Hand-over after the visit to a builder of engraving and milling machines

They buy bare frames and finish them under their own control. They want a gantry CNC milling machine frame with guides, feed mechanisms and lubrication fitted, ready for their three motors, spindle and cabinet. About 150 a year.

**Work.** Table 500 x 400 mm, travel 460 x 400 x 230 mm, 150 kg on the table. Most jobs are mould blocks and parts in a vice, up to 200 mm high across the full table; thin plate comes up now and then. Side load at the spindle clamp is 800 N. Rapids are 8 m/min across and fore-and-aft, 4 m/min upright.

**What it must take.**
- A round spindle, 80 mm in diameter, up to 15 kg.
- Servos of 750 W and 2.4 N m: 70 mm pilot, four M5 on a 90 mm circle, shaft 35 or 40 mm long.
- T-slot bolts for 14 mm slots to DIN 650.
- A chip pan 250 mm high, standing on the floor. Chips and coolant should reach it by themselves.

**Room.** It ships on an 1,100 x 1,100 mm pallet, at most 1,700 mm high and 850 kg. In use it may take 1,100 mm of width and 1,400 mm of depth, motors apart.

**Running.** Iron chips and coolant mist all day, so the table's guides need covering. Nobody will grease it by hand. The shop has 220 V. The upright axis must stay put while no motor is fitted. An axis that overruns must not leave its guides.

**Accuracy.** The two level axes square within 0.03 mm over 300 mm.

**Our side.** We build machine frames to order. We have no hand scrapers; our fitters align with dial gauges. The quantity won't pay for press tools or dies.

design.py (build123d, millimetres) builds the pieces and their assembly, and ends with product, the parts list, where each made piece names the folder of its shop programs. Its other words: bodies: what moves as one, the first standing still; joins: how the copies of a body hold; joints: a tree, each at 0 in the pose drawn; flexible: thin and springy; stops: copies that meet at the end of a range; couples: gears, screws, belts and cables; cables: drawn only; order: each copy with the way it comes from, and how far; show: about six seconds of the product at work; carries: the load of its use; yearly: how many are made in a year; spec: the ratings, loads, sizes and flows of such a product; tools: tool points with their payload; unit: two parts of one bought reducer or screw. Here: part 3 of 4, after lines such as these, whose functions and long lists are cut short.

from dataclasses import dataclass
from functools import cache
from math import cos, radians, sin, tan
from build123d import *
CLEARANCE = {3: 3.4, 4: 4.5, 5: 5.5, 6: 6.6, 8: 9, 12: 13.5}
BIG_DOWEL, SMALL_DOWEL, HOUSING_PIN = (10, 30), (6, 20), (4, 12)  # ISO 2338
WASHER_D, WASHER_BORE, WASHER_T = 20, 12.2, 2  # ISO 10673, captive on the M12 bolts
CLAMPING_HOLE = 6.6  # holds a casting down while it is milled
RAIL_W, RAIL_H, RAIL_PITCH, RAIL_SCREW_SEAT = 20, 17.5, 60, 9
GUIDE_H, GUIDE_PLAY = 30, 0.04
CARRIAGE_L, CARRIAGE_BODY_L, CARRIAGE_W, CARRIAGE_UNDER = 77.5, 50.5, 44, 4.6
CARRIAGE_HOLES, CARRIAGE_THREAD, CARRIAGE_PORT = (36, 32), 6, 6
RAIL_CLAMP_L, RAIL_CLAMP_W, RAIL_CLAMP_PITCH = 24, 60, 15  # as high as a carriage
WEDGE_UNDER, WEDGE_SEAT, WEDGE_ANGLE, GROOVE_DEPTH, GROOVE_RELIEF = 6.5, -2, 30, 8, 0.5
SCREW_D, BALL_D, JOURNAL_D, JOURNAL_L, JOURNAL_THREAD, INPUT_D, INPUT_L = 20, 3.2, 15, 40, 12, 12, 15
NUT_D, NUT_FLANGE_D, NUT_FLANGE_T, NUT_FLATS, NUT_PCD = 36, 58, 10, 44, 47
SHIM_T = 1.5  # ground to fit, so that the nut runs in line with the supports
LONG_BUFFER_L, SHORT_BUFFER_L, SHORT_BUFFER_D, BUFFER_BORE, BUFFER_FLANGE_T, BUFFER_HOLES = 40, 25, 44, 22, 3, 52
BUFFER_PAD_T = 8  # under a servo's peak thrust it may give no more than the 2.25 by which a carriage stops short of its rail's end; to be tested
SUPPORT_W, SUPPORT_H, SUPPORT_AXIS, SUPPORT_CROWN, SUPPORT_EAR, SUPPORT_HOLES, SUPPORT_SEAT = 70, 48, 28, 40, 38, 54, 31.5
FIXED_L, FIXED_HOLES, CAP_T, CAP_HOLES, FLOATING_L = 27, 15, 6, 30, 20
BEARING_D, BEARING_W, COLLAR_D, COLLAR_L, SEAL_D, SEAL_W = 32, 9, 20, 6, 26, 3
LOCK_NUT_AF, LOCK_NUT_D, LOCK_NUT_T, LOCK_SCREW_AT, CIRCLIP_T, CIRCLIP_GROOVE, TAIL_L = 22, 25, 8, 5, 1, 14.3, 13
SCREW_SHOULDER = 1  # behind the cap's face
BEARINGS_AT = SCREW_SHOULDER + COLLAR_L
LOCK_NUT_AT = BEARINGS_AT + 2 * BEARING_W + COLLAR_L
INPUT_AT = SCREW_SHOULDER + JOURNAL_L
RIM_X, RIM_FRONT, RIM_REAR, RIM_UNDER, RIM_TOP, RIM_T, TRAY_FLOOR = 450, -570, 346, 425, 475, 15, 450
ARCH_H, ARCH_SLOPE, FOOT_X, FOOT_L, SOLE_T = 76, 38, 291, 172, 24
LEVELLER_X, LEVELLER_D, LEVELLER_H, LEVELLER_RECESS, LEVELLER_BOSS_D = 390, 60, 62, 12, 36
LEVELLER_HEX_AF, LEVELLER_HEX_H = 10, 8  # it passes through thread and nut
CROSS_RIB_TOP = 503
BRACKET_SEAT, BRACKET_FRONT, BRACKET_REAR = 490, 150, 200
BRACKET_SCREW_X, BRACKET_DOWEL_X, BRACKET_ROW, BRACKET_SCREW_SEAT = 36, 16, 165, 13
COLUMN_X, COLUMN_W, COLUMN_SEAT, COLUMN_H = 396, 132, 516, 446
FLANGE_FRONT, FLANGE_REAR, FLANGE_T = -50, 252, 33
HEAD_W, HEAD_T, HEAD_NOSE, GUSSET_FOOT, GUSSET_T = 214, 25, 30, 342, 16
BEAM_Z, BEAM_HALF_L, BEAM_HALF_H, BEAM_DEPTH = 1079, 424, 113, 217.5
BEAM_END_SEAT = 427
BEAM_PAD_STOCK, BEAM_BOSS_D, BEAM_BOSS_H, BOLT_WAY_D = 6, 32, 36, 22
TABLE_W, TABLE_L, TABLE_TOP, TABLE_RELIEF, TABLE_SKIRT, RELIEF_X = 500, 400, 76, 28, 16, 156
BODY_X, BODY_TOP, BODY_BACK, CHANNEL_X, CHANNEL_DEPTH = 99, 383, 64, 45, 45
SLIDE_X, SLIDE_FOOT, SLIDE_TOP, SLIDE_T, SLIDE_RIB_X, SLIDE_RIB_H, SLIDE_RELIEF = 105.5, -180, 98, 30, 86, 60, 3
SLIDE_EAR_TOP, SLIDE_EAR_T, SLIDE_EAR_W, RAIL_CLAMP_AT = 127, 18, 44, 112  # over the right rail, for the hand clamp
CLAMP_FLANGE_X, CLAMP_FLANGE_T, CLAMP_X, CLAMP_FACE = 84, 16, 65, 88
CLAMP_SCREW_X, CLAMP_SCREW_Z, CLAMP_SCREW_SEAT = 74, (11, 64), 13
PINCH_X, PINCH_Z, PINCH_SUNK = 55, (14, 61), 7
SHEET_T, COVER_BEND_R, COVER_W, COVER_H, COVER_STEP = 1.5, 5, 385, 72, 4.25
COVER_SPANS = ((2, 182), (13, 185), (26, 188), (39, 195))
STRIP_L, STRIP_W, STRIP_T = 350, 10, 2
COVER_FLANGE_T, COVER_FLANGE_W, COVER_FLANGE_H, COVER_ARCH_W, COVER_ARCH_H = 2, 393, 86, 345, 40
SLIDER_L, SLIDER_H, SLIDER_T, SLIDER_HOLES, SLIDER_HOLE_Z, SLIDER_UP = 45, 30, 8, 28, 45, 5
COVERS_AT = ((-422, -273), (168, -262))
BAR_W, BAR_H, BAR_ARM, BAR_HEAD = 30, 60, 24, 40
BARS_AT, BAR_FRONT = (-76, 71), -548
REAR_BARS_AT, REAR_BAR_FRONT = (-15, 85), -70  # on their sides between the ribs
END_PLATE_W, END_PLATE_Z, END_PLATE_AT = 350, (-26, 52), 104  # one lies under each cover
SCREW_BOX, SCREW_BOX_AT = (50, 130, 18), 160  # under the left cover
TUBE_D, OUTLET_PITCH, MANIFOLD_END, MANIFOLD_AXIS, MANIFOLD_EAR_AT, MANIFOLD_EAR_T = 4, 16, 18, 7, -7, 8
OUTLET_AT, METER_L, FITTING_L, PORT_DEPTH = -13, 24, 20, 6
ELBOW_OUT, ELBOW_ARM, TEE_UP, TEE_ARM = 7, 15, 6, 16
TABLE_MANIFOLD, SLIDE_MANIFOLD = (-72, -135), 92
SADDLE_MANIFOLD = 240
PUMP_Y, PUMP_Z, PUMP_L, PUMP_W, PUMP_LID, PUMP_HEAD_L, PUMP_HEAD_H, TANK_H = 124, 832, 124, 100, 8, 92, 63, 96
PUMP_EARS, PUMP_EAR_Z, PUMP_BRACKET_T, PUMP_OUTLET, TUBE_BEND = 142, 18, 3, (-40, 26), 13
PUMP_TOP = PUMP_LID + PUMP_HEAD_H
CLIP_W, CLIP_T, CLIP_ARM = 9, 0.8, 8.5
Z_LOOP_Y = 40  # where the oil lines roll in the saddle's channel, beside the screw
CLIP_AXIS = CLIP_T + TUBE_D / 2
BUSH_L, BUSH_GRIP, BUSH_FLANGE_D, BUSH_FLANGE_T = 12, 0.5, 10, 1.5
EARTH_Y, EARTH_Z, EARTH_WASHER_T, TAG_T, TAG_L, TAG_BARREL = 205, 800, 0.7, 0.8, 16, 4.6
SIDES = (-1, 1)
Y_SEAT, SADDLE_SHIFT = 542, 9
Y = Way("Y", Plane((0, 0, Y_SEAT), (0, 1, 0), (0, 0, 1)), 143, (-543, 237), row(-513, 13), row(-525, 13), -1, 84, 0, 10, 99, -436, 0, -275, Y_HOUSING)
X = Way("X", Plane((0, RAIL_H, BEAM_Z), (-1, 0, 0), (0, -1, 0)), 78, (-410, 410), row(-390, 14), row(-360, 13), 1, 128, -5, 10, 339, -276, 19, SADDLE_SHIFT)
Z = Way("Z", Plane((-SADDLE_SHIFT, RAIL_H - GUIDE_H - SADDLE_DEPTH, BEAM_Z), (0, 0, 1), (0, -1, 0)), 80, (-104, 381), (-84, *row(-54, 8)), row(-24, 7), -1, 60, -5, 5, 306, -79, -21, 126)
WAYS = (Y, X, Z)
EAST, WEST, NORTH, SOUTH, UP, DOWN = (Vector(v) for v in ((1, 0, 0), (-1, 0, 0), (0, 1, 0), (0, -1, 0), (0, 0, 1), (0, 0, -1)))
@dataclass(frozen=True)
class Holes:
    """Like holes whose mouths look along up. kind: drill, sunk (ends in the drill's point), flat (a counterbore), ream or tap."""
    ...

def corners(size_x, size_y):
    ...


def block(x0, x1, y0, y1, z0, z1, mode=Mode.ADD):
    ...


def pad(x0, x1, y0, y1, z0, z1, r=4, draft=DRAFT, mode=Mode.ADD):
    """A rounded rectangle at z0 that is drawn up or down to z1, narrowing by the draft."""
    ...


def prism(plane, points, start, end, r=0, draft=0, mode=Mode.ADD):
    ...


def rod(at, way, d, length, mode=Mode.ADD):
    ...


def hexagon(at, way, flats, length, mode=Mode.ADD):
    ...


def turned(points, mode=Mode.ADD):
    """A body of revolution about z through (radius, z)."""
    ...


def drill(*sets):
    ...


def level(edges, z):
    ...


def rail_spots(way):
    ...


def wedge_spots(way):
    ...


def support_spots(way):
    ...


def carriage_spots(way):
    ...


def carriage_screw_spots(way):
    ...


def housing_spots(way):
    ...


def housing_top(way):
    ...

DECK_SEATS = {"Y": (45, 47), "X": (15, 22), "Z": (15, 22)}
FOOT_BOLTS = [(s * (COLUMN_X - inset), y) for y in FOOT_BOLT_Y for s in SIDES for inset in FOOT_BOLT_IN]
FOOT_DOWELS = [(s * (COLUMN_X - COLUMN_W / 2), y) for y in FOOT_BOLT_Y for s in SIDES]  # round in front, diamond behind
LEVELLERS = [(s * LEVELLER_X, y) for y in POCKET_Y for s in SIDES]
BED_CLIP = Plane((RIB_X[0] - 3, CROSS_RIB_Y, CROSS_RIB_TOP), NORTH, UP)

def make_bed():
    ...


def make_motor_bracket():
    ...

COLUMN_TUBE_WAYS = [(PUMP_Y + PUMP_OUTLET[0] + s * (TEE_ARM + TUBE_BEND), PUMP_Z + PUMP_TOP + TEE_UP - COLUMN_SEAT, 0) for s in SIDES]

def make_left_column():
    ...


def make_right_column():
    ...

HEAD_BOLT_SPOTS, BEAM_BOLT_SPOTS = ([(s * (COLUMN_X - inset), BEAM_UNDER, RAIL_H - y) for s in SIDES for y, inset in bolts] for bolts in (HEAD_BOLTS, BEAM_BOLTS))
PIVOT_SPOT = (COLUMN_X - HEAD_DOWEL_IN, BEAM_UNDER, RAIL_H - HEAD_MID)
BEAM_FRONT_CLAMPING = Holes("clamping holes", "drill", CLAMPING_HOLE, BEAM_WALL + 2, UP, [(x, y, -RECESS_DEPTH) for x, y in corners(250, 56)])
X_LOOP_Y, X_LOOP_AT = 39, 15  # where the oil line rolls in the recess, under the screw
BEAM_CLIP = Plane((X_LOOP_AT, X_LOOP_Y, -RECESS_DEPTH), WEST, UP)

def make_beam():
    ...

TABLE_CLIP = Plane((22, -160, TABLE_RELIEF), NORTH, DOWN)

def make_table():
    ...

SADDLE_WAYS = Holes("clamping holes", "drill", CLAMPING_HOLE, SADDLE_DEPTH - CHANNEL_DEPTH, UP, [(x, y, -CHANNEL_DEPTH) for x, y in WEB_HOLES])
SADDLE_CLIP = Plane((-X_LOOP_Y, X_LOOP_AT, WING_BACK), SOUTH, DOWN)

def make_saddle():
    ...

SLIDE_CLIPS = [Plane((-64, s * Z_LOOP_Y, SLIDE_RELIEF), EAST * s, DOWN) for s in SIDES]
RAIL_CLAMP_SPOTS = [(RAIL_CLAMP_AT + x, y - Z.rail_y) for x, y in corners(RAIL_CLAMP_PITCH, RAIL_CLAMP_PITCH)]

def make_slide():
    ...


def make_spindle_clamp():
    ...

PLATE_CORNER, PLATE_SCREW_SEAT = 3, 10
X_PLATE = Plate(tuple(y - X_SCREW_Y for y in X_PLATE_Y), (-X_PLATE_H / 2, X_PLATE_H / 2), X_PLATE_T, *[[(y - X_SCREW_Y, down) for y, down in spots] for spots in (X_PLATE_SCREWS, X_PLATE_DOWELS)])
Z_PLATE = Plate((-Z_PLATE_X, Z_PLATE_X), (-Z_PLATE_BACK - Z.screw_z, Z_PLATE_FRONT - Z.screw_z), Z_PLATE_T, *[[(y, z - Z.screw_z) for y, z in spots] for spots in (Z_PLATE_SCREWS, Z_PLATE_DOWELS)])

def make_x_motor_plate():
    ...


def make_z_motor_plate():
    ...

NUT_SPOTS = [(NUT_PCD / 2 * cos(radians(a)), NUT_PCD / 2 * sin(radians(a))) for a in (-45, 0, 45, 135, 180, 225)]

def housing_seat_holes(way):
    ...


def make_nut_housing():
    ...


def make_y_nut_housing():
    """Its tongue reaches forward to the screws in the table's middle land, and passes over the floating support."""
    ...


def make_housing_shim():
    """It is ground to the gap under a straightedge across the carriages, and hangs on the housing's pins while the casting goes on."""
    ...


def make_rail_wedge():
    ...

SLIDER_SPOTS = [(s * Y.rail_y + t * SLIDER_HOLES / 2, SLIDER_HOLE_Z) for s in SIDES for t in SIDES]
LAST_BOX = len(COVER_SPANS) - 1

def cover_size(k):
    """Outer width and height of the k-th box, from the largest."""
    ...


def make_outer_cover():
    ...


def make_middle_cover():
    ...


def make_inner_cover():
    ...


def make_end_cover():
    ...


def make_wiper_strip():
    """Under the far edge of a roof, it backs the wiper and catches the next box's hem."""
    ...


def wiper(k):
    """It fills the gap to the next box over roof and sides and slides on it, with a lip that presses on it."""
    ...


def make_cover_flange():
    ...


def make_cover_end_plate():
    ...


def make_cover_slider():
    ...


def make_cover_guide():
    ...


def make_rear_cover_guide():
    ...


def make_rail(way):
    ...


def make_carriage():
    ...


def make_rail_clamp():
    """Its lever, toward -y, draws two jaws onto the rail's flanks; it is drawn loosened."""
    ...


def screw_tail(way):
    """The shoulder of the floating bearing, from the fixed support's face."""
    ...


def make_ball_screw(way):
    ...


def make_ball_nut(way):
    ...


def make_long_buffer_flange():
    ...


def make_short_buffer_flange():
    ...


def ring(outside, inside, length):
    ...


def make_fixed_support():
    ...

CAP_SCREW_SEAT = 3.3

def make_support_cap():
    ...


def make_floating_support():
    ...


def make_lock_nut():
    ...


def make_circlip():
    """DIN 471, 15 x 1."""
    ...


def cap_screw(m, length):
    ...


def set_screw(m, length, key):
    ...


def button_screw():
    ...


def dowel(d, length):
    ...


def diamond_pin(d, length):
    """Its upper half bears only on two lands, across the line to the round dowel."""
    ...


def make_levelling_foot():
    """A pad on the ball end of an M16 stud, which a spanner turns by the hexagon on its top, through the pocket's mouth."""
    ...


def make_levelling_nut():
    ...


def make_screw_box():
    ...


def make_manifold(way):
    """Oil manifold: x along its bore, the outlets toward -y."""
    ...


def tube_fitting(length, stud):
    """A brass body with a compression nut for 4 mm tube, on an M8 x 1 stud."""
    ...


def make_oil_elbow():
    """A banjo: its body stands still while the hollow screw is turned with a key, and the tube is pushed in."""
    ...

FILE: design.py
def make_oil_tee():
    with BuildPart() as tee:
        rod((0, 0, 0), DOWN, 6, PORT_DEPTH)
        block(-5, 5, -4.5, 4.5, 0, TEE_UP + 4.5)
        rod((1 - TEE_ARM, 0, TEE_UP), EAST, 6, 2 * TEE_ARM - 2)
        for s in SIDES:
            hexagon((s * TEE_ARM, 0, TEE_UP), WEST * s, 8, 7)
        rod((-TEE_ARM, 0, TEE_UP), EAST, 2, 2 * TEE_ARM, Mode.SUBTRACT)
        rod((0, 0, TEE_UP), DOWN, 2, TEE_UP + PORT_DEPTH, Mode.SUBTRACT)
    return tee.part


def make_tube_clip():
    with BuildPart() as clip:
        rod((-CLIP_W / 2, 0, CLIP_AXIS), EAST, 2 * CLIP_AXIS, CLIP_W)
        block(-CLIP_W / 2, CLIP_W / 2, -1, CLIP_ARM + CLIP_W / 2, 0, 2 * CLIP_T)
        rod((-CLIP_W / 2, 0, CLIP_AXIS), EAST, TUBE_D, CLIP_W, Mode.SUBTRACT)
        rod((0, CLIP_ARM, 0), UP, CLEARANCE[4], 2 * CLIP_T, Mode.SUBTRACT)
    return clip.part


def make_tube_bush():
    """Three barbs hold it in its hole."""
    r, bore_r, barb = CLAMPING_HOLE / 2, TUBE_D / 2 + 0.1, BUSH_L / 4
    barbs = [point for k in (1, 2, 3) for point in ((r, -k * barb), (r + BUSH_GRIP / 2, -k * barb))]
    with BuildPart() as bush:
        turned([(bore_r, BUSH_FLANGE_T), (BUSH_FLANGE_D / 2, BUSH_FLANGE_T), (BUSH_FLANGE_D / 2, 0), (r, 0), *barbs, (r - 0.3, -BUSH_L), (bore_r, -BUSH_L)])
    return bush.part


def make_earth_tag():
    with BuildPart() as tag:
        rod((0, 0, 0), UP, 11, TAG_T)
        block(0, TAG_L - 4, -2, 2, 0, TAG_T)
        rod((TAG_L, 0, TAG_BARREL / 2 - 0.1), WEST, TAG_BARREL, 6)
        rod((0, 0, 0), UP, 6.5, TAG_T, Mode.SUBTRACT)
    return tag.part


PUMP_CORD_AT = (-56, -PUMP_L / 2 + 4, PUMP_TOP - 12)
PUMP_EARTH_AT = (-60, PUMP_CORD_AT[1] + PUMP_HEAD_L + 6, PUMP_TOP - 12)  # the mouth of its second gland


def make_oil_pump():
    """Motor head and lid of the lubricator: x = 0 at the column, z = 0 on the tank's rim."""
    front = -PUMP_L / 2
    with BuildPart() as pump:
        pad(-PUMP_W - 3, -PUMP_BRACKET_T + 1, front, -front, 0, PUMP_LID, r=8, draft=0)
        pad(-PUMP_W, -8, front + 4, front + 4 + PUMP_HEAD_L, PUMP_LID, PUMP_TOP, r=5)
        fillet(level(pump.edges(), PUMP_TOP), 3)
        pad(-PUMP_W + 14, -42, front + 12, front + 64, PUMP_TOP - 1, PUMP_TOP + 2, r=3, draft=0)
        prism(Plane.YZ, [(y, PUMP_EAR_Z - 3 + z) for y, z in corners(PUMP_EARS + 16, 30)], -PUMP_BRACKET_T, 0, r=5)
        rod(Vector(PUMP_CORD_AT) + NORTH * 3, SOUTH, 15, 9)
        rod(PUMP_EARTH_AT, SOUTH, 12, 9)
        rod((-72, -front - 15, PUMP_LID), UP, 24, 14)  # filler cap
        rod((-32, -front - 15, PUMP_LID), UP, 10, 16)  # pressure gauge
        rod((-32, -front - 23, PUMP_LID + 30), NORTH, 34, 16)
        for x in (-PUMP_W + 6, -32):
            rod((x, front + 3.5, PUMP_LID), UP, 6, 4)
        rod((-52, 0, 0), DOWN, 30, TANK_H - 14)  # gear pump and strainer
        drill(Holes("screws", "drill", CLEARANCE[6], PUMP_BRACKET_T, EAST, [(0, s * PUMP_EARS / 2, PUMP_EAR_Z) for s in SIDES]))
        rod((-PUMP_OUTLET[1], PUMP_OUTLET[0], PUMP_TOP), DOWN, 6, PORT_DEPTH + 2, Mode.SUBTRACT)
    return pump.part


def make_oil_tank():
    with BuildPart() as tank:
        pad(-PUMP_W, -5, 3 - PUMP_L / 2, PUMP_L / 2 - 3, 0, -TANK_H, r=14, draft=2)
        fillet(level(tank.edges(), -TANK_H), 6)
        pad(2.5 - PUMP_W, -7.5, 5.5 - PUMP_L / 2, PUMP_L / 2 - 5.5, 0, 4 - TANK_H, r=11.5, draft=2, mode=Mode.SUBTRACT)
    return tank.part


# ================================================================ where everything stands
def facing(at, up, x=None):
    return Location(Plane(at, x, up) if x is not None else Plane(at, z_dir=up))


def on_screw(way, x):
    """On the axis of a ball screw: z toward the motor, y toward the moving casting."""
    return Location(way.plane) * facing((x, 0, way.screw_z), EAST, NORTH)


def at_nut(way):
    return on_screw(way, way.here + way.nut_x + way.housing[1])


def at_carriages(way):
    """Each carriage has its oil port toward the middle."""
    return [Location(way.plane) * Location((way.here + x, y, 0), (0, 0, 180 if x > 0 else 0)) for x, y in carriage_spots(way)]


def at_elbows(way):
    """The elbows point at the screw; on X they all point up."""
    return [way.deck * facing((x - CARRIAGE_L / 2 * (1 if x > 0 else -1), y, -CARRIAGE_PORT), WEST if x > 0 else EAST, SOUTH if y > 0 or way is X else NORTH) for x, y in carriage_spots(way)]


def at_nut_elbow(way):
    """It points to the left; on X it points up."""
    return at_nut(way) * facing((0, NUT_FLATS / 2, NUT_FLANGE_T / 2), NORTH, WEST if way is X else EAST)


def at_seat_pins(place, spots):
    """The round dowel and the diamond pin of a motor seat, each with its y along the line between them."""
    across = (Vector(spots[1]) - Vector(spots[0])).cross(UP)
    return [place * facing((x, y, -SMALL_DOWEL[1] / 2), UP, across) for x, y in spots]


AT_BRACKET = facing((0, BRACKET_REAR, BRACKET_SEAT), SOUTH, EAST)
AT_COLUMNS = [facing((s * COLUMN_X, 0, COLUMN_SEAT), EAST, NORTH) for s in SIDES]
AT_TABLE = Pos(0, Y.here, Y_SEAT + GUIDE_H)
AT_X_PLATE = Location(X.plane) * facing((BEAM_END_SEAT, 0, X.screw_z), EAST, DOWN)
AT_Z_PLATE = on_screw(Z, BODY_TOP)
AT_CLAMP = Z.deck * facing((SLIDE_FOOT, 0, SLIDE_T), EAST, SOUTH)
AT_PUMP = Pos(-COLUMN_X, PUMP_Y, PUMP_Z)
AT_PUMP_TEE = AT_PUMP * facing((-PUMP_OUTLET[1], PUMP_OUTLET[0], PUMP_TOP), UP, NORTH)
AT_COVERS = [Pos(x, y, TRAY_FLOOR) for x, y in COVERS_AT]
AT_FLANGES = [place * facing((0, 0, 0), EAST, NORTH) for place in AT_COVERS]
AT_BOX_ENDS = [[flange * Pos(0, 0, x0 + (SHEET_T if k else 0)) for k, (x0, _) in enumerate(COVER_SPANS)] for flange in AT_FLANGES]
AT_STRIPS = [place * Pos(x1 - STRIP_W / 2, 0, cover_size(k)[1] - SHEET_T - STRIP_T) for place in AT_COVERS for k, (_, x1) in enumerate(COVER_SPANS[:LAST_BOX])]
AT_WASHERS = {
    "Foot bolt": [Pos(x, y, COLUMN_SEAT + FLANGE_T) for x, y in FOOT_BOLTS],
    "Head bolt": [Location(X.plane) * facing(Vector(spot) + NORTH * HEAD_T, NORTH) for spot in HEAD_BOLT_SPOTS],
    "Beam bolt": [Location(X.plane) * facing(Vector(spot) + SOUTH * BEAM_BOSS_H, SOUTH) for spot in BEAM_BOLT_SPOTS],
}
AT_FOOT_DOWELS = [Pos(x, y, COLUMN_SEAT - BIG_DOWEL[1] / 2) for x, y in FOOT_DOWELS]
AT_BRACKET_DOWEL, AT_BRACKET_DIAMOND = at_seat_pins(Pos(0, BRACKET_ROW, BRACKET_SEAT), [(s * BRACKET_DOWEL_X, 0) for s in SIDES])
AT_PLATE_DOWELS, AT_PLATE_DIAMONDS = zip(at_seat_pins(AT_X_PLATE, X_PLATE.dowels), at_seat_pins(AT_Z_PLATE, Z_PLATE.dowels))
AT_EARTH = facing((-COLUMN_X, EARTH_Y, EARTH_Z), WEST, UP)
AT_CLIPS = {
    "Bed": Location(BED_CLIP),
    "Table": AT_TABLE * Location(TABLE_CLIP),
    "Beam": Location(X.plane) * Location(BEAM_CLIP),
    "Saddle": Location(Z.plane) * Location(SADDLE_CLIP),
    "Slide right": Z.deck * Location(SLIDE_CLIPS[0]),
    "Slide left": Z.deck * Location(SLIDE_CLIPS[1]),
}
AT_BUSHES = [
    *[AT_COLUMNS[0] * facing(spot, DOWN) for spot in COLUMN_TUBE_WAYS],
    Location(X.plane) * Pos(BEAM_FRONT_CLAMPING.spots[2]),
    *[Location(Z.plane) * Pos(spot) for spot in SADDLE_WAYS.spots[-2:]],
]
AT_MANIFOLD = {
    "Y": AT_TABLE * facing((*TABLE_MANIFOLD, TABLE_RELIEF), DOWN, WEST),
    "X": Location(Z.plane) * facing((SADDLE_MANIFOLD, 0, -BODY_BACK), DOWN, NORTH),
    "Z": Z.deck * facing((SLIDE_MANIFOLD, 0, SLIDE_T), UP, SOUTH),
}


def at_outlets(way):
    return [AT_MANIFOLD[way.name] * facing((x, OUTLET_AT, MANIFOLD_AXIS), SOUTH, EAST) for x in way.outlets]


def at_manifold_end(way, end):
    return AT_MANIFOLD[way.name] * facing((end * way.manifold_end, 0, MANIFOLD_AXIS), EAST * end, NORTH)


def way_places(way):
    """Where the pieces that every axis has stand on this one."""
    base, fixed, floating, nut = Location(way.plane), on_screw(way, way.fixed), on_screw(way, way.floating), at_nut(way)
    carriage_seat, housing_seat = DECK_SEATS[way.name]
    pair = [fixed * Pos(0, 0, BEARINGS_AT + k * BEARING_W) for k in range(2)]
    tail = floating * Pos(0, 0, -FLOATING_L / 2 - BEARING_W)
    far_end = at_manifold_end(way, 1)
    ahead, behind = nut * Pos(0, 0, NUT_FLANGE_T), nut * facing((0, 0, way.housing[0] - way.housing[1]), DOWN, EAST)
    return {
        f"{way.name} rail": [base * Pos(0, s * way.rail_y) for s in SIDES],
        "Rail screw": [base * Pos(x, y, RAIL_SCREW_SEAT) for x, y in rail_spots(way)],
        "Rail wedge": [base * Location((x, y, 0), (0, 0, 0 if y * way.wedge_side > 0 else 180)) for x, y in wedge_spots(way)],
        "Wedge screw": [base * Pos(x, y, WEDGE_SEAT) for x, y in wedge_spots(way)],
        "Carriage": at_carriages(way),
        "Rail clamp": [base * Pos(way.here + RAIL_CLAMP_AT, -way.rail_y)] if way is Z else [],
        "Table screw" if way is Y else "Carriage screw": [way.deck * Pos(x, y, carriage_seat) for x, y in carriage_screw_spots(way) + (RAIL_CLAMP_SPOTS if way is Z else [])],
        f"{way.name} ball screw": [fixed],
        f"{way.name} ball nut": [nut],
        "Y nut housing" if way is Y else "Nut housing": [nut],
        "Housing pin": [nut * facing(Vector(spot) + SOUTH * (HOUSING_PIN[1] / 2), NORTH) for spot in housing_seat_holes(way)[1].spots],
        "Housing shim": [way.deck * Pos(way.nut_x, 0, housing_top(way) - SHIM_T)],
        "Nut screw": [ahead * Pos(x, y, BUFFER_FLANGE_T) for x, y in NUT_SPOTS],
        "Table housing screw" if way is Y else "Housing screw": [way.deck * Pos(x, y, housing_seat) for x, y in housing_spots(way)],
        "Long buffer flange": [ahead],
        "Long buffer": [ahead * Pos(0, 0, LONG_BUFFER_L - BUFFER_PAD_T)],
        "Short buffer flange": [behind],
        "Short buffer": [behind * Pos(0, 0, SHORT_BUFFER_L - BUFFER_PAD_T)],
        "Buffer screw": [behind * Pos(s * BUFFER_HOLES / 2, 0, BUFFER_FLANGE_T) for s in SIDES],
        "Fixed support": [fixed],
        "Support cap": [fixed],
        "Cap screw": [fixed * facing((x, y, CAP_SCREW_SEAT), DOWN) for x, y in corners(CAP_HOLES, CAP_HOLES)],
        "Thrust bearing outer ring": pair,
        "Thrust bearing inner ring": pair,
        "Collar": [fixed * Pos(0, 0, z) for z in (SCREW_SHOULDER, LOCK_NUT_AT - COLLAR_L)],
        "Lip seal": [fixed * Pos(0, 0, z) for z in (SCREW_SHOULDER + 1, LOCK_NUT_AT - 1 - SEAL_W)],
        "Lock nut": [fixed * Pos(0, 0, LOCK_NUT_AT)],
        "Lock screw": [fixed * facing((0, JOURNAL_D / 2 + 3, LOCK_NUT_AT + LOCK_SCREW_AT), NORTH)],
        "Floating support": [floating],
        "Tail bearing": [tail],
        "Circlip": [tail * Pos(0, 0, -CIRCLIP_T)],
        "Support screw": [base * Pos(x, y, way.screw_z - SUPPORT_AXIS + SUPPORT_SEAT) for x, y in support_spots(way)],
        "Oil elbow": at_elbows(way),
        "Nut oil elbow": [at_nut_elbow(way)],
        f"{way.name} oil manifold": [AT_MANIFOLD[way.name]],
        "Manifold screw": [AT_MANIFOLD[way.name] * Pos(x, MANIFOLD_EAR_AT, MANIFOLD_EAR_T) for x in way.manifold_ears],
        "Metering unit": at_outlets(way),
        "Tube fitting": [at_manifold_end(way, -1)] + ([far_end] if way is X else []),
        "Manifold plug": [] if way is X else [far_end],
    }


PLACES = {way.name: way_places(way) for way in WAYS}


def places(piece):
    return [place for way in WAYS for place in PLACES[way.name].get(piece, [])]


def copies(way, *pieces):
    """The names of these pieces' copies on one axis."""
    names = []
    for piece in pieces:
        before = sum(len(PLACES[w.name].get(piece, [])) for w in WAYS[: WAYS.index(way)])
        names += [f"{piece}-{before + k + 1}" for k in range(len(PLACES[way.name].get(piece, [])))]
    return names


def numbered(piece, first, last):
    return [f"{piece}-{k}" for k in range(first, last + 1)]


if __name__ == "__main__":
    m4x8, m5x16, m5x20, m8x25 = cap_screw(4, 8), cap_screw(5, 16), cap_screw(5, 20), cap_screw(8, 25)
    big_dowel, small_dowel = dowel(*BIG_DOWEL), dowel(*SMALL_DOWEL)
    inner_ring, outer_ring = ring(20.4, JOURNAL_D, BEARING_W), ring(BEARING_D, 21, BEARING_W)

    def each(part, spots):
        return [spot * part for spot in spots]

    def on_washers(bolt):
        return [place * Pos(0, 0, WASHER_T) for place in AT_WASHERS[bolt]]

    assembly = Compound(children=[
        make_bed(),  # Bed-1
        AT_COLUMNS[0] * make_left_column(),  # Left column-1
        AT_COLUMNS[1] * make_right_column(),  # Right column-1
        Location(X.plane) * make_beam(),  # Beam-1
        AT_TABLE * make_table(),  # Table-1
        Location(Z.plane) * make_saddle(),  # Saddle-1
        Z.deck * make_slide(),  # Slide-1
        AT_CLAMP * make_spindle_clamp(),  # Spindle clamp-1
        AT_BRACKET * make_motor_bracket(),  # Y motor bracket-1
        AT_X_PLATE * make_x_motor_plate(),  # X motor plate-1
        AT_Z_PLATE * make_z_motor_plate(),  # Z motor plate-1
        *each(make_nut_housing(), places("Nut housing")),  # Nut housing
        *each(make_y_nut_housing(), places("Y nut housing")),  # Y nut housing
        *each(make_housing_shim(), places("Housing shim")),  # Housing shim
        *each(make_rail_wedge(), places("Rail wedge")),  # Rail wedge
        *each(make_outer_cover(), AT_COVERS),  # Outer cover
        *each(make_middle_cover(), AT_COVERS),  # Middle cover
        *each(make_inner_cover(), AT_COVERS),  # Inner cover
        *each(make_end_cover(), AT_COVERS),  # End cover
        *each(make_cover_flange(), AT_FLANGES),  # Cover flange
        *each(make_cover_slider(), [end * Pos(s * Y.rail_y, SLIDER_HOLE_Z) for ends in AT_BOX_ENDS for end in ends for s in SIDES]),  # Cover slider
        *each(make_cover_guide(), [Pos(x, BAR_FRONT, CROSS_RIB_TOP + BAR_ARM) for x in BARS_AT]),  # Cover guide
        *each(make_rear_cover_guide(), [facing((x, REAR_BAR_FRONT, TRAY_FLOOR + BAR_W / 2), EAST, DOWN) for x in REAR_BARS_AT]),  # Rear cover guide
        *each(make_cover_end_plate(), [place * Location((END_PLATE_AT, 0, 0), (0, 0, 90)) for place in AT_COVERS]),  # Cover end plate
        *each(make_wiper_strip(), AT_STRIPS),  # Wiper strip
        *each(wiper(0), AT_COVERS),  # Outer wiper
        *each(wiper(1), AT_COVERS),  # Middle wiper
        *each(wiper(2), AT_COVERS),  # Inner wiper
        AT_COVERS[0] * Pos(SCREW_BOX_AT, 0, 0) * make_screw_box(),  # Cover screw set-1
        *each(make_rail(Y), places("Y rail")),  # Y rail
        *each(make_rail(X), places("X rail")),  # X rail
        *each(make_rail(Z), places("Z rail")),  # Z rail
        *each(make_carriage(), places("Carriage")),  # Carriage
        *each(make_rail_clamp(), places("Rail clamp")),  # Rail clamp
        *each(make_ball_screw(Y), places("Y ball screw")),  # Y ball screw
        *each(make_ball_screw(X), places("X ball screw")),  # X ball screw
        *each(make_ball_screw(Z), places("Z ball screw")),  # Z ball screw
        *each(make_ball_nut(Y), places("Y ball nut")),  # Y ball nut
        *each(make_ball_nut(X), places("X ball nut")),  # X ball nut
        *each(make_ball_nut(Z), places("Z ball nut")),  # Z ball nut
        *each(make_long_buffer_flange(), places("Long buffer flange")),  # Long buffer flange
        *each(ring(NUT_D, BUFFER_BORE, BUFFER_PAD_T), places("Long buffer")),  # Long buffer
        *each(make_short_buffer_flange(), places("Short buffer flange")),  # Short buffer flange
        *each(ring(SHORT_BUFFER_D, BUFFER_BORE, BUFFER_PAD_T), places("Short buffer")),  # Short buffer
        *each(make_fixed_support(), places("Fixed support")),  # Fixed support
        *each(make_support_cap(), places("Support cap")),  # Support cap
        *each(outer_ring, places("Thrust bearing outer ring")),  # Thrust bearing outer ring
        *each(inner_ring, places("Thrust bearing inner ring")),  # Thrust bearing inner ring
        *each(ring(COLLAR_D, JOURNAL_D + 0.02, COLLAR_L), places("Collar")),  # Collar
        *each(ring(SEAL_D, COLLAR_D, SEAL_W), places("Lip seal")),  # Lip seal
        *each(make_lock_nut(), places("Lock nut")),  # Lock nut
        *each(set_screw(3, 3, 1.5), places("Lock screw")),  # Lock screw
        *each(make_floating_support(), places("Floating support")),  # Floating support
        *each(ring(BEARING_D, JOURNAL_D, BEARING_W), places("Tail bearing")),  # Tail bearing
        *each(make_circlip(), places("Circlip")),  # Circlip
        AT_PUMP * make_oil_pump(),  # Oil pump-1
        AT_PUMP * make_oil_tank(),  # Oil tank-1
        AT_PUMP_TEE * make_oil_tee(),  # Pump tee-1
        *each(make_manifold(Y), places("Y oil manifold")),  # Y oil manifold
        *each(make_manifold(X), places("X oil manifold")),  # X oil manifold
        *each(make_manifold(Z), places("Z oil manifold")),  # Z oil manifold
        *each(tube_fitting(METER_L, PORT_DEPTH), places("Metering unit")),  # Metering unit
        *each(tube_fitting(FITTING_L, PORT_DEPTH - 2), places("Tube fitting")),  # Tube fitting
        *each(set_screw(8, PORT_DEPTH - 1, 4), places("Manifold plug")),  # Manifold plug
        *each(make_oil_elbow(), places("Oil elbow")),  # Oil elbow
        *each(make_oil_elbow(), places("Nut oil elbow")),  # Nut oil elbow
        *each(make_tube_clip(), AT_CLIPS.values()),  # Tube clip
        *each(make_tube_bush(), AT_BUSHES),  # Tube bush
        AT_EARTH * ring(11, 6.4, EARTH_WASHER_T),  # Earth washer-1
        AT_EARTH * Pos(0, 0, EARTH_WASHER_T) * make_earth_tag(),  # Earth tag-1
        AT_EARTH * Pos(0, 0, EARTH_WASHER_T + TAG_T) * cap_screw(6, 12),  # Earth screw-1
        *each(m5x20, places("Rail screw")),  # Rail screw
        *each(m5x16, places("Wedge screw")),  # Wedge screw
        *each(m5x20, places("Carriage screw")),  # Carriage screw
        *each(cap_screw(5, 50), places("Table screw")),  # Table screw
        *each(cap_screw(6, 20), places("Nut screw")),  # Nut screw
        *each(m4x8, places("Buffer screw")),  # Buffer screw
        *each(m4x8, [clip * Pos(0, CLIP_ARM, 2 * CLIP_T) for clip in AT_CLIPS.values()]),  # Clip screw
        *each(cap_screw(6, 30), places("Housing screw")),  # Housing screw
        *each(cap_screw(6, 50), places("Table housing screw")),  # Table housing screw
        *each(cap_screw(6, 45), places("Support screw")),  # Support screw
        *each(cap_screw(3, 10), places("Cap screw")),  # Cap screw
        *each(m5x16, places("Manifold screw")),  # Manifold screw
        *each(cap_screw(12, 55), on_washers("Foot bolt")),  # Foot bolt
        *each(cap_screw(12, 45), on_washers("Head bolt")),  # Head bolt
        *each(cap_screw(12, 60), on_washers("Beam bolt")),  # Beam bolt
        *each(ring(WASHER_D, WASHER_BORE, WASHER_T), [place for spots in AT_WASHERS.values() for place in spots]),  # Bolt washer
        *each(big_dowel, AT_FOOT_DOWELS[:2]),  # Foot dowel
        *each(diamond_pin(*BIG_DOWEL), AT_FOOT_DOWELS[2:]),  # Diamond pin
        Location(X.plane) * facing(Vector(PIVOT_SPOT) + NORTH * (BIG_DOWEL[1] / 2), SOUTH) * big_dowel,  # Head dowel-1
        *each(dowel(*HOUSING_PIN), places("Housing pin")),  # Housing pin
        *each(m8x25, [Pos(s * BRACKET_SCREW_X, BRACKET_ROW, BRACKET_SEAT + BRACKET_SCREW_SEAT) for s in SIDES]),  # Bracket screw
        AT_BRACKET_DOWEL * small_dowel,  # Bracket dowel-1
        *each(m8x25, [place * Pos(x, y, PLATE_SCREW_SEAT) for place, plate in ((AT_X_PLATE, X_PLATE), (AT_Z_PLATE, Z_PLATE)) for x, y in plate.screws]),  # Plate screw
        *each(small_dowel, AT_PLATE_DOWELS),  # Plate dowel
        *each(diamond_pin(*SMALL_DOWEL), [AT_BRACKET_DIAMOND, *AT_PLATE_DIAMONDS]),  # Small diamond pin
        *each(m8x25, [AT_CLAMP * facing((s * CLAMP_SCREW_X, -CLAMP_SCREW_SEAT, z), SOUTH) for s in SIDES for z in CLAMP_SCREW_Z]),  # Clamp screw
        *each(cap_screw(6, 35), [AT_CLAMP * facing((PINCH_X, PINCH_SUNK - CLAMP_FACE, z), SOUTH) for z in PINCH_Z]),  # Pinch screw
        *each(cap_screw(6, 16), [AT_PUMP * facing((-PUMP_BRACKET_T, s * PUMP_EARS / 2, PUMP_EAR_Z), WEST) for s in SIDES]),  # Pump screw
        *each(button_screw(), [end * facing((x, y, -SHEET_T if k else -COVER_FLANGE_T), DOWN) for ends in AT_BOX_ENDS for k, end in enumerate(ends) for x, y in SLIDER_SPOTS]),  # Slider screw
        *each(make_levelling_foot(), [Pos(x, y, 1) for x, y in LEVELLERS]),  # Levelling foot
        *each(make_levelling_nut(), [Pos(x, y, SOLE_T + LEVELLER_RECESS) for x, y in LEVELLERS]),  # Levelling nut
    ])


# ================================================================ oil lines, 4 mm nylon
def port(body, place, at, way):
    """A point and a direction that are given in a piece's own coordinates."""
    start = (place * Pos(at)).position
    return [body, list(start), list((place * Pos(Vector(at) + Vector(way))).position - start)]


def route(body, place, *points):
    return [port(body, place, at, Vector(way).normalized()) for at, way in points]


def tube(*through):
    return {"d": TUBE_D, "finish": "white plastic", "through": list(through)}


def outlet(way, body, k):
    return port(body, at_outlets(way)[k], (0, 0, METER_L), UP)


def into_elbow(body, elbow):
    return port(body, elbow, (ELBOW_ARM, 0, ELBOW_OUT), WEST)


def branches(way, body, place, routes):
    """From a metering unit, along its route, to the elbow of one of the four carriages or of the nut."""
    elbows = [*at_elbows(way), at_nut_elbow(way)]
    return [tube(outlet(way, body, k), *route(body, place, *points), into_elbow(body, elbows[goal])) for k, goal, points in routes]


def from_pump(side):
    """Out of one arm of the tee, and round toward the column."""
    return route("frame", AT_PUMP_TEE, ((side * TEE_ARM, 0, TEE_UP), EAST * side), ((side * (TEE_ARM + TUBE_BEND), -TUBE_BEND, TEE_UP), SOUTH))


def inlet(way, body):
    return port(body, at_manifold_end(way, 1 if way is X else -1), (0, 0, FITTING_L), DOWN)


def through_clip(body, casting, way):
    return route(body, AT_CLIPS[casting], *[(way * (s * CLIP_W) + UP * CLIP_AXIS, way) for s in SIDES])


def through_bush(body, k, way):
    """Into the wall by the bush's flange, or out of it."""
    return route(body, AT_BUSHES[k], *[((0, 0, z), way) for z in sorted((BUSH_FLANGE_T, -BUSH_L - 8), reverse=way == DOWN)])


def hairpin(x):
    """Under the table's front edge each line turns down and back."""
    return [((x, -186, 7), DOWN), ((x, -172, -7), NORTH)]


def into_window(y):
    return [((41, y, 23), DOWN), ((41, y, 8), DOWN)]


def to_upper_carriage(side):
    return [*into_window(side * 24), ((36, side * 38, -7), (-0.7, side, -0.1)), ((24, side * 49, -8), (-1, side * 0.8, 0))]


def to_lower_carriage(side):
    return [*into_window(side * 8), ((38, side * 22, -11), (-0.3, side, -0.4)), ((14, side * 46, -14), (-1, side * 0.15, 0)), ((1, side * 48, -11), (-1, side * 0.25, 0.35))]


def behind_saddle(y0, y1):
    return [((170, y0, -71), WEST), ((112, y1, -83), WEST)]


def z_loop(side):
    """Through the saddle's web, down its channel, and back up to a clip on the slide: 390 of tube, of which the lower stop takes 340 at R20."""
    y, (bush, clip) = side * Z_LOOP_Y, (4, "Slide left") if side > 0 else (3, "Slide right")
    return [
        *through_bush("saddle", bush, UP),
        *route("saddle", AT_SADDLE, ((176, side * 37, -30), (-1, side * 0.2, 0)), ((120, y, -39), WEST)),
        *route("slide", Z.deck, ((-142, y, -69), WEST), ((-177, y, -34), UP), ((-142, y, 0), EAST)),
        *through_clip("slide", clip, EAST * side),
        *route("slide", Z.deck, ((0, y, -6), EAST)),
    ]


WORLD, AT_SADDLE, TO_NUT = Location(), Location(Z.plane), 4
OIL_LINES = [
    *branches(Y, "table", AT_TABLE, [
        (0, 0, [*hairpin(-40), ((-40, -127, -4), NORTH), ((-18, -105, -3), EAST), ((65, -105, -3), EAST), ((95, -72, -5), NORTH)]),
        (1, 1, [*hairpin(-56), ((-56, -102, -4), NORTH), ((-34, -80, -3), EAST), ((40, -80, -3), EAST), ((62, -58, -4), NORTH), ((62, -10, -5), NORTH)]),
        (2, TO_NUT, [*hairpin(-72), ((-72, 28, -2), NORTH), ((-40, 61, -1), EAST)]),
        (3, 2, [*hairpin(-88), ((-88, 2, -6), NORTH)]),
        (4, 3, [*hairpin(-104), ((-104, -62, -6), NORTH)]),
    ]),
    *branches(X, "saddle", AT_SADDLE, [
        (0, 0, [*behind_saddle(-40, -82)]),
        (1, 3, [*behind_saddle(-24, -62), ((10, -62, -78), WEST), ((-36, -76, -78), (-1, -0.4, 0))]),
        (2, TO_NUT, [*behind_saddle(-8, 54)]),
        (4, 2, [*behind_saddle(24, 69), ((-10, 69, -83), WEST)]),
        (5, 1, [*behind_saddle(40, 82)]),
    ]),
    *branches(Z, "slide", Z.deck, [
        (0, 2, to_upper_carriage(1)),
        (1, 3, to_lower_carriage(1)),
        (2, 0, to_lower_carriage(-1)),
        (3, 1, to_upper_carriage(-1)),
    ]),
    # the Z nut's branch, from the X manifold
    tube(
        outlet(X, "saddle", 3),
        *route("saddle", AT_SADDLE, ((190, 8, -71), WEST), ((175, 8, -86), DOWN), ((182, 20, -101), (0.6, 1, 0)), ((190, 32, -86), UP)),
        *z_loop(1),
        *route("slide", Z.deck, ((14, 26, -6), SOUTH)),
        into_elbow("slide", at_nut_elbow(Z)),
    ),
    # pump to the Y manifold: down the column, along the right rail rib, and in a rolling loop between two clips to the table
    tube(
        *from_pump(-1),
        *through_bush("frame", 0, DOWN),
        *route("frame", WORLD, ((-330, 110, 860), (0, 1, -0.6)), ((-330, 215, 820), (0, 1, -0.3)), ((-330, 285, 700), DOWN), ((-330, 290, 500), DOWN),
               ((-290, 290, 453), EAST), ((52, 290, 453), EAST), ((94, 248, 453), SOUTH), ((94, -210, 453), SOUTH)),
        *through_clip("frame", "Bed", WEST),
        *route("frame", WORLD, ((99, -490, 510), (0, -1, 0.1)), ((82, -536, 566), (-0.7, 0, 0.8))),
        *route("table", AT_TABLE, ((34, -205, 15), (-0.35, 1, 0.2))),
        *through_clip("table", "Table", EAST),
        inlet(Y, "table"),
    ),
    # pump to the X manifold: up the column, along inside the beam, and in a rolling loop in the recess to the saddle
    tube(
        *from_pump(1),
        *through_bush("frame", 1, DOWN),
        *route("frame", WORLD, ((-335, 116, 909), EAST), ((-306, 121, 938), UP), ((-306, 121, 1000), UP), ((-262, 145, 1050), EAST), ((-170, 145, 1050), EAST)),
        *through_bush("frame", 2, UP),
        *route("frame", Location(X.plane), ((111, 33, -37), (-1, 0.2, 0))),
        *through_clip("frame", "Beam", EAST),
        *route("frame", Location(X.plane), ((-105, X_LOOP_Y, -48), WEST)),
        *route("saddle", X.deck, ((-150, X_LOOP_Y, -44), UP), ((-114, X_LOOP_Y, -8), EAST)),
        *through_clip("saddle", "Saddle", WEST),
        *route("saddle", AT_SADDLE, ((-39, 43, -80), NORTH), ((-20, 62, -80), EAST), ((80, 62, -81), EAST), ((140, 64, -94), (1, 0.15, 0)), ((222, 94, -75), (1, 0.1, 0.3))),
        inlet(X, "saddle"),
    ),
    # on from the X manifold to the Z manifold, by the slide's window
    tube(
        port("saddle", at_manifold_end(X, -1), (0, 0, FITTING_L), UP),
        *route("saddle", AT_SADDLE, ((220, -98, -78), (-1, 0, -0.3)), ((190, -66, -93), (0, 1, -0.1)), ((190, -48, -94), NORTH), ((190, -32, -78), UP)),
        *z_loop(-1),
        *route("slide", Z.deck, ((26, -29, -6), (0.8, 0.7, 0)), ((33, -13, 1), (0, 1, 0.7)), ((30, 2, 24), (0, 0.5, 1)), ((50, 30, 46), (0.6, 1, 0)), ((62, 64, 40), (0.5, 1, -0.1)), ((79, 76, 37), EAST)),
        inlet(Z, "slide"),
    ),
]
PUMP_LEAD = {"d": 5, "finish": "black rubber", "through": route("frame", AT_PUMP, (Vector(PUMP_CORD_AT) + SOUTH * 6, SOUTH), ((-54, -86, 36), DOWN), ((-52, -86, -50), DOWN), ((-68, -70, -120), (-0.5, 0.3, -1)))}
EARTH_WIRE = {"d": 3, "finish": "#9db82a plastic", "through": [
    port("frame", AT_EARTH, (TAG_L, 0, EARTH_WASHER_T + TAG_BARREL / 2), EAST),
    *route("frame", AT_PUMP, ((-16, 84, 16), (-0.6, 0, 1)), ((-54, 74, 55), (-0.5, -1, 0.3)), (PUMP_EARTH_AT, SOUTH)),
]}


# ================================================================ order of assembly
def put(names, way=UP, travel=60):
    return {"put": names, "from": list(way), "travel": travel}


def out_of(place):
    return Vector(port("", place, (0, 0, 0), UP)[2])


def clip_steps(casting):
    clips = [(k, out_of(place)) for k, (name, place) in enumerate(AT_CLIPS.items(), 1) if name.startswith(casting)]
    return [put([f"{piece}-{k}"], out, 60) for k, out in clips for piece in ("Tube clip", "Clip screw")]


def bolt_steps(bolt, travel):
    """Each bolt goes in with its washer on it."""
    washers, steps = [name for name, spots in AT_WASHERS.items() for _ in spots], []
    for k, place in enumerate(AT_WASHERS[bolt], 1):
        out, washer = out_of(place), f"Bolt washer-{washers.index(bolt) + k}"
        steps += [{"group": f"{bolt} {k}", "steps": [{"put": [f"{bolt}-{k}"]}, put([washer], -out, 70)]}, put([f"@{bolt} {k}"], out, travel)]
    return steps


def bush_step(k):
    return put([f"Tube bush-{k + 1}"], out_of(AT_BUSHES[k]), 20)


def guide_steps(way):
    """The carriages take their oil elbows on the bench."""
    up, along = way.plane.z_dir, way.plane.x_dir
    blocks, elbows = copies(way, "Carriage"), copies(way, "Oil elbow")
    run_on = way.rail_ends[1] - way.rail_ends[0] + CARRIAGE_L
    return [
        put(copies(way, f"{way.name} rail"), up, 30),
        put(copies(way, "Rail screw"), up, 40),
        put(copies(way, "Rail wedge"), up, 30),
        put(copies(way, "Wedge screw"), up, 40),
        *[{"group": f"{way.name} carriage {k + 1}", "steps": [{"put": [blocks[k]]}, put([elbows[k]], out_of(place), 10)]} for k, place in enumerate(at_elbows(way))],
        *[put([f"@{way.name} carriage {k}"], along, run_on) for k in (1, 4, 2, 3)],
    ]


HOUSINGS = ("Y nut housing", "Nut housing")


def screw_steps(way):
    up, along, length = way.plane.z_dir, way.plane.x_dir, way.fixed - way.floating + 100
    outer, inner, collars, seals = (copies(way, piece) for piece in ("Thrust bearing outer ring", "Thrust bearing inner ring", "Collar", "Lip seal"))
    return [
        {"group": f"{way.name} fixed end", "steps": [
            {"put": copies(way, "Fixed support")},
            put([outer[1], inner[1]], -along, 40),
            put([outer[0], inner[0]], -along, 40),
            put(copies(way, "Support cap"), -along, 20),
            put(copies(way, "Cap screw"), -along, 20),
            put(seals[:1], -along, 10),
            put(seals[1:], along, 10),
        ]},
        {"group": f"{way.name} screw", "steps": [
            {"put": copies(way, f"{way.name} ball screw", f"{way.name} ball nut")},
            put(copies(way, "Nut oil elbow"), up, 15),
            put(copies(way, *HOUSINGS), -along, length),
            put(copies(way, "Housing pin"), up, 15),
            put(copies(way, "Long buffer flange", "Long buffer"), along, length),
            put(copies(way, "Nut screw"), along, 60),
            put(copies(way, "Short buffer flange", "Short buffer"), -along, length),
            put(copies(way, "Buffer screw"), -along, 40),
            put(collars[:1], along, 80),
            put([f"@{way.name} fixed end"], along, 80),
            put(collars[1:], along, 50),
            put(copies(way, "Lock nut"), along, 40),
            put(copies(way, "Lock screw"), up, 20),
            put(copies(way, "Tail bearing"), -along, 30),
            put(copies(way, "Circlip"), -up, 20),
            put(copies(way, "Floating support"), -along, 40),
        ]},
        put([f"@{way.name} screw"], up, 100),
        put(copies(way, "Support screw"), up, 70),
    ]


def deck_steps(way, casting):
    """The moving casting takes its oil manifold on the bench. It goes over the housing's pins, and is screwed to the carriages and last to the housing."""
    place, up = AT_MANIFOLD[way.name], way.plane.z_dir
    out, ahead, along = (Vector(port("", place, (0, 0, 0), v)[2]) for v in (UP, SOUTH, EAST))
    ends = copies(way, "Tube fitting", "Manifold plug")
    return [
        {"group": f"{way.name} manifold", "steps": [{"put": copies(way, f"{way.name} oil manifold")}, put(copies(way, "Metering unit"), ahead, 15), put(ends[:1], -along, 15), put(ends[1:], along, 15)]},
        {"group": casting, "steps": [{"put": [f"{casting}-1"]}, put([f"@{way.name} manifold"], out, 40), put(copies(way, "Manifold screw"), out, 30), *clip_steps(casting)]},
        put(copies(way, "Housing shim"), up, 30),
        put([f"@{casting}"], up, 100),
        put(copies(way, "Table screw", "Carriage screw"), up, 100),
        put(copies(way, "Table housing screw", "Housing screw"), up, 100),
    ]


BOXES, WIPERS = ("Outer cover", "Middle cover", "Inner cover", "End cover"), ("Outer wiper", "Middle wiper", "Inner wiper")


def strip_name(k, size):
    return f"Wiper strip-{len(WIPERS) * (k - 1) + size + 1}"


def cover_steps(k):
    """Each box takes its sliders and its wiper on the bench, and is set down over the next smaller one."""
    steps = []
    for size, box in reversed(list(enumerate(BOXES))):
        n = len(BOXES) * (k - 1) + size + 1
        steps += [
            {"group": f"{box} {k}", "steps": [
                {"put": [f"{box}-{k}"]},
                *([put([f"Cover flange-{k}"], WEST, 20)] if size == 0 else []),
                *([put([strip_name(k, size)], DOWN, 80), put([f"{WIPERS[size]}-{k}"], EAST, 20)] if size < LAST_BOX else []),
                put(numbered("Cover slider", 2 * n - 1, 2 * n), EAST, 20),
                put(numbered("Slider screw", 4 * n - 3, 4 * n), WEST, 20),
            ]},
            put([f"@{box} {k}"], UP, 100),
        ]
    return steps


ORDER = [
    {"put": ["Bed-1"]},
    put(numbered("Levelling foot", 1, 4), DOWN, 70),
    *[{"put": [f"Levelling nut-{k}"], "path": [list(UP * (30 + LEVELLER_HEX_H)), list(EAST * x / 4)]} for k, (x, _) in enumerate(LEVELLERS, 1)],
    put(["Bracket dowel-1", "Small diamond pin-1"], UP, 20),
    put(["Y motor bracket-1"], UP, 100),
    put(numbered("Bracket screw", 1, 2), UP, 40),
    *clip_steps("Bed"),
    *guide_steps(Y),
    *screw_steps(Y),
    put(numbered("Cover guide", 1, 2) + numbered("Rear cover guide", 1, 2), UP, 100),
    put(numbered("Cover end plate", 1, 2) + ["Cover screw set-1"], UP, 100),
    *cover_steps(1),
    *cover_steps(2),
    *deck_steps(Y, "Table"),
    put(numbered("Foot dowel", 1, 2) + numbered("Diamond pin", 1, 2), UP, 30),
    put(["Left column-1", "Right column-1"], UP, 60),
    *bolt_steps("Foot bolt", 70),
    put(["Head dowel-1"], UP, 30),
    put(["Beam-1"], UP, 60),
    *bolt_steps("Beam bolt", 2 * BEAM_HALF_H + 40),
    *bolt_steps("Head bolt", COLUMN_H - GUSSET_FOOT + 40),
    bush_step(2),
    *clip_steps("Beam"),
    *guide_steps(X),
    *screw_steps(X),
    *deck_steps(X, "Saddle"),
    put(["Plate dowel-1", "Small diamond pin-2"], WEST, 20),
    put(["X motor plate-1"], WEST, 40),
    put(numbered("Plate screw", 1, 3), WEST, 40),
    bush_step(3),
    bush_step(4),
    *guide_steps(Z),
    put(["Rail clamp-1"], UP, 200),
    *screw_steps(Z),
    *deck_steps(Z, "Slide"),
    put(["Plate dowel-2", "Small diamond pin-3"], UP, 20),
    put(["Z motor plate-1"], UP, 40),
    put(numbered("Plate screw", 4, 7), UP, 40),
    put(["Spindle clamp-1"], SOUTH, 60),
    put(numbered("Clamp screw", 1, 4), SOUTH, 50),
    put(numbered("Pinch screw", 1, 2), SOUTH, 50),
    bush_step(0),
    bush_step(1),
    put(["Earth washer-1"], WEST, 10),
    put(["Earth tag-1"], WEST, 10),
    put(["Earth screw-1"], WEST, 20),
    {"group": "pump", "steps": [{"put": ["Oil pump-1", "Oil tank-1"]}, put(["Pump tee-1"], UP, 15)]},
    put(["@pump"], WEST, 40),
    put(numbered("Pump screw", 1, 2), WEST, 30),
]

# ================================================================ the product
PAINT, TOP_PAINT, BRIGHT, BLACK = "#9aa8ad paint", "#a4a7a9 paint", "polished steel", "blackened steel"
MOVES = {"Y": ("table", "frame"), "X": ("saddle", "frame"), "Z": ("slide", "saddle")}
RIDING = ("Carriage", "Rail clamp", "Table screw", "Carriage screw", *HOUSINGS, "Housing pin", "Housing shim", "Nut screw", "Table housing screw", "Housing screw",
          "Long buffer flange", "Long buffer", "Short buffer flange", "Short buffer", "Buffer screw",
          "Oil elbow", "Nut oil elbow", *[f"{way.name} oil manifold" for way in WAYS], "Manifold screw", "Metering unit", "Tube fitting", "Manifold plug")
# Of the tail bearing only the inner ring turns; the outer one stands, and floats in its support
TURNING = ("Thrust bearing inner ring", "Collar", "Lock nut", "Lock screw", "Tail bearing", "Circlip")
STANDING = ("Rail screw", "Rail wedge", "Wedge screw", "Fixed support", "Support cap", "Cap screw", "Thrust bearing outer ring", "Lip seal", "Floating support", "Support screw")


def made(folder, material, finish):
    return {"folder": folder, "material": material, "finish": finish}


def bought(name, material, finish, grams, threads=()):
    return {"bought": name, "material": material, "finish": finish, "grams": grams, **({"threads": list(threads)} if threads else {})}


def fastener(name, finish=BLACK):
    return {"bought": name, "finish": finish}


def thread(male, d, pitch, at, way, length):
    return {"male": male, "d": d, "pitch": pitch, "from": list(at), "to": list(Vector(at) + way * length)}


def just_inside(mouth, ahead):
    _, at, way = mouth
    return list(Vector(at) + Vector(way) * ahead)


def way_pieces(way):
    rail, screw = way.rail_ends[1] - way.rail_ends[0], INPUT_AT + INPUT_L - screw_tail(way) + TAIL_L
    unit = f"ball screw SFU20{way.lead:02d} with preloaded flange nut, {screw:.0f} long, ends for BK15 and BF15, with keyway"
    extra = f", with an extra hole {way.rail_holes[0] - way.rail_ends[0]} from its lower end" if way is Z else ""
    return {
        f"{way.name} rail": bought(f"profile rail HGR20, {rail} long{extra}", "bearing steel 100Cr6", BRIGHT, round(2.21 * rail)),
        f"{way.name} ball screw": bought(unit, "bearing steel 100Cr6", BRIGHT, round(2.2 * screw), [thread(True, JOURNAL_D, 1, (0, 0, INPUT_AT), DOWN, JOURNAL_THREAD)]),
        f"{way.name} ball nut": bought(unit, "bearing steel 100Cr6", "steel", 350, [thread(False, 6, 1, (0, NUT_FLATS / 2, NUT_FLANGE_T / 2), SOUTH, PORT_DEPTH + 2)]),
        f"{way.name} oil manifold": bought(f"{len(way.outlets)}-way oil manifold, M8 x 1", "zinc", "aluminium", 20 * len(way.outlets),
                                           [*[thread(False, 8, 1, (x, OUTLET_AT, MANIFOLD_AXIS), NORTH, PORT_DEPTH + 1) for x in way.outlets],
                                            *[thread(False, 8, 1, (s * way.manifold_end, 0, MANIFOLD_AXIS), WEST * s, PORT_DEPTH - 1) for s in SIDES]]),
    }


def way_joins(way):
    def pairs(a, b, how):
        return [[name, copies(way, b)[0], how] for name in copies(way, a)]

    # Inner rings are a light drive fit, and are held by lock nut or circlip; the seals come pressed into their unit. All are drawn at size
    screw, (inner, outer) = f"{way.name} ball screw", copies(way, "Lip seal")
    return [
        *pairs("Thrust bearing inner ring", screw, "press"),
        *pairs("Tail bearing", screw, "press"),
        [inner, copies(way, "Support cap")[0], "press"],
        [outer, copies(way, "Fixed support")[0], "press"],
        *[[pin, copies(way, *HOUSINGS)[0], "press"] for pin in copies(way, "Housing pin")],
        # The buffers come with their polyurethane cast and bonded onto the flanged sleeve
        *[join for buffer in ("Long buffer", "Short buffer") for join in pairs(buffer, f"{buffer} flange", "glue")],
    ]


def way_joints(way):
    moves, on = MOVES[way.name]
    axis = list(way.plane.x_dir)
    return [
        {"name": way.name, "type": "slide", "on": on, "moves": moves, "at": list(way.deck.position), "axis": axis, "range": way.travel,
         # Nut, seals and wipers drag with about 0.2 N m against the bare slide's 0.17, but a spindle makes that 0.29.
         # So the hand clamp holds it while no motor is fitted, and in use the brake of the buyer's motor does, with the clamp loose
         **({"holds_by": ["Rail clamp-1", "Z rail-1"]} if way is Z else {})},
        {"name": f"{way.name} screw", "type": "hinge", "on": on, "moves": f"{way.name} screw", "at": list(on_screw(way, way.fixed + BEARINGS_AT).position), "axis": axis},
    ]


M6_STUD, SQUEEZE = thread(True, 6, 1, (0, 0, 0), DOWN, PORT_DEPTH), "oil fitting for 4 mm tube"
LUBRICATOR = "timed gear lubricator 220 V 25 W with fuse, thermal cut-out, relief valve, three-core lead and 1 litre tank"
LONG_BUFFER, SHORT_BUFFER = (f"ball screw buffer {d} x {BUFFER_BORE} x {length}, flanged steel sleeve with a polyurethane face, 95 Shore A" for d, length in ((NUT_D, LONG_BUFFER_L), (SHORT_BUFFER_D, SHORT_BUFFER_L)))

product = {
    "name": "Fixed-gantry CNC engraving and milling frame",
    "yearly": 150,
    "pieces": {
        "Bed": made("bed", "cast iron", PAINT),
        "Left column": made("left_column", "cast iron", PAINT),
        "Right column": made("right_column", "cast iron", PAINT),
        "Beam": made("beam", "cast iron", PAINT),
        "Table": made("table", "cast iron", "steel"),
        "Saddle": made("saddle", "cast iron", PAINT),
        "Slide": made("slide", "cast iron", TOP_PAINT),
        "Spindle clamp": made("spindle_clamp", "cast iron", TOP_PAINT),
        "Y motor bracket": made("y_motor_bracket", "cast iron", PAINT),
        "X motor plate": made("x_motor_plate", "mild steel S235", TOP_PAINT),
        "Z motor plate": made("z_motor_plate", "mild steel S235", TOP_PAINT),
        "Nut housing": made("nut_housing", "steel C45", BLACK),
        "Y nut housing": made("y_nut_housing", "steel C45", BLACK),
        "Housing shim": made("housing_shim", "steel C45", "steel"),
        "Rail wedge": made("rail_wedge", "steel C45", "zinc steel"),
        "Outer cover": made("outer_cover", "stainless steel 304", "stainless steel"),
        "Middle cover": made("middle_cover", "stainless steel 304", "stainless steel"),
        "Inner cover": made("inner_cover", "stainless steel 304", "stainless steel"),
        "End cover": made("end_cover", "stainless steel 304", "stainless steel"),
        "Cover flange": made("cover_flange", "stainless steel 304", "stainless steel"),
        "Cover slider": made("cover_slider", "acetal (POM)", "#2f5f9f plastic"),
        "Cover guide": made("cover_guide", "mild steel S235", PAINT),
        "Rear cover guide": made("rear_cover_guide", "mild steel S235", PAINT),
        "Cover end plate": made("cover_end_plate", "stainless steel 304", "stainless steel"),
        "Wiper strip": made("wiper_strip", "stainless steel 304", "stainless steel"),
        **{name: bought("polyurethane lip wiper for a way cover of {:g} x {:g}".format(*cover_size(k)), "TPU", "#b9b7b0 plastic", 20) for k, name in enumerate(WIPERS)},
        "Cover screw set": bought("box of cap screws for guides, end plates and covers: 8 M8x30, 4 M8x16, 8 M6x12, and 4 M6 nuts", "PP", "#dcdcda plastic", 260),
        **way_pieces(Y),
        **way_pieces(X),
        **way_pieces(Z),
        "Carriage": bought("profile rail carriage HGH20CA, light preload", "bearing steel 100Cr6", "steel", 300,
                           [*[thread(False, 5, 0.8, (x, y, GUIDE_H), DOWN, CARRIAGE_THREAD + 1) for x, y in corners(*CARRIAGE_HOLES)],
                            thread(False, 6, 0.75, (CARRIAGE_L / 2, 0, GUIDE_H - CARRIAGE_PORT), WEST, PORT_DEPTH + 2)]),
        "Rail clamp": bought("hand clamp with lever for profile rail HGR20, 30 high, holding force 1200 N", "steel C45", BLACK, 270,
                             [thread(False, 5, 0.8, (x, y, GUIDE_H), DOWN, CARRIAGE_THREAD + 1) for x, y in corners(RAIL_CLAMP_PITCH, RAIL_CLAMP_PITCH)]),
        "Long buffer flange": bought(LONG_BUFFER, "steel C45", BLACK, 185),
        "Long buffer": bought(LONG_BUFFER, "TPU", "black rubber", 6),
        "Short buffer flange": bought(SHORT_BUFFER, "steel C45", BLACK, 180),
        "Short buffer": bought(SHORT_BUFFER, "TPU", "black rubber", 11),
        "Fixed support": bought("BK15 support block", "steel C45", "#55524f paint", 410, [thread(False, 3, 0.5, (x, y, CAP_T), UP, 10) for x, y in corners(CAP_HOLES, CAP_HOLES)]),
        "Support cap": bought("BK15 bearing cap", "steel C45", "#55524f paint", 55),
        "Thrust bearing outer ring": bought("angular contact bearing 7002AC", "bearing steel 100Cr6", BRIGHT, 21),
        "Thrust bearing inner ring": bought("angular contact bearing 7002AC", "bearing steel 100Cr6", BRIGHT, 10),
        "Collar": bought("BK15 collar 15 x 20 x 6", "steel C45", BLACK, 6),
        "Lip seal": bought("shaft seal 20 x 26 x 3", "rubber NBR", "black rubber", 1),
        "Lock nut": bought("lock nut RN15, M15 x 1", "steel C45", BLACK, 18,
                           [thread(False, JOURNAL_D, 1, (0, 0, 0), UP, LOCK_NUT_T), thread(False, 3, 0.5, (0, LOCK_NUT_AF / 2, LOCK_SCREW_AT), SOUTH, (LOCK_NUT_AF - JOURNAL_D) / 2)]),
        "Lock screw": fastener("ISO4026 M3x3"),  # it comes with the nut, and has a brass tip
        "Floating support": bought("BF15 support block", "steel C45", BLACK, 320),
        "Tail bearing": fastener("BEARING 6002", BRIGHT),
        "Circlip": {**bought("circlip DIN 471 15 x 1", "spring steel", BLACK, 1), "flexible": True},
        "Oil pump": bought(LUBRICATOR, "ABS", "#3a3a3a plastic", 1500, [thread(False, 6, 1, (-PUMP_OUTLET[1], PUMP_OUTLET[0], PUMP_TOP), DOWN, PORT_DEPTH + 2)]),
        "Oil tank": bought(LUBRICATOR, "PP", "#dcdcda plastic", 150),
        "Pump tee": bought(f"tee {SQUEEZE}, M6", "brass C360", "brass", 14, [M6_STUD]),
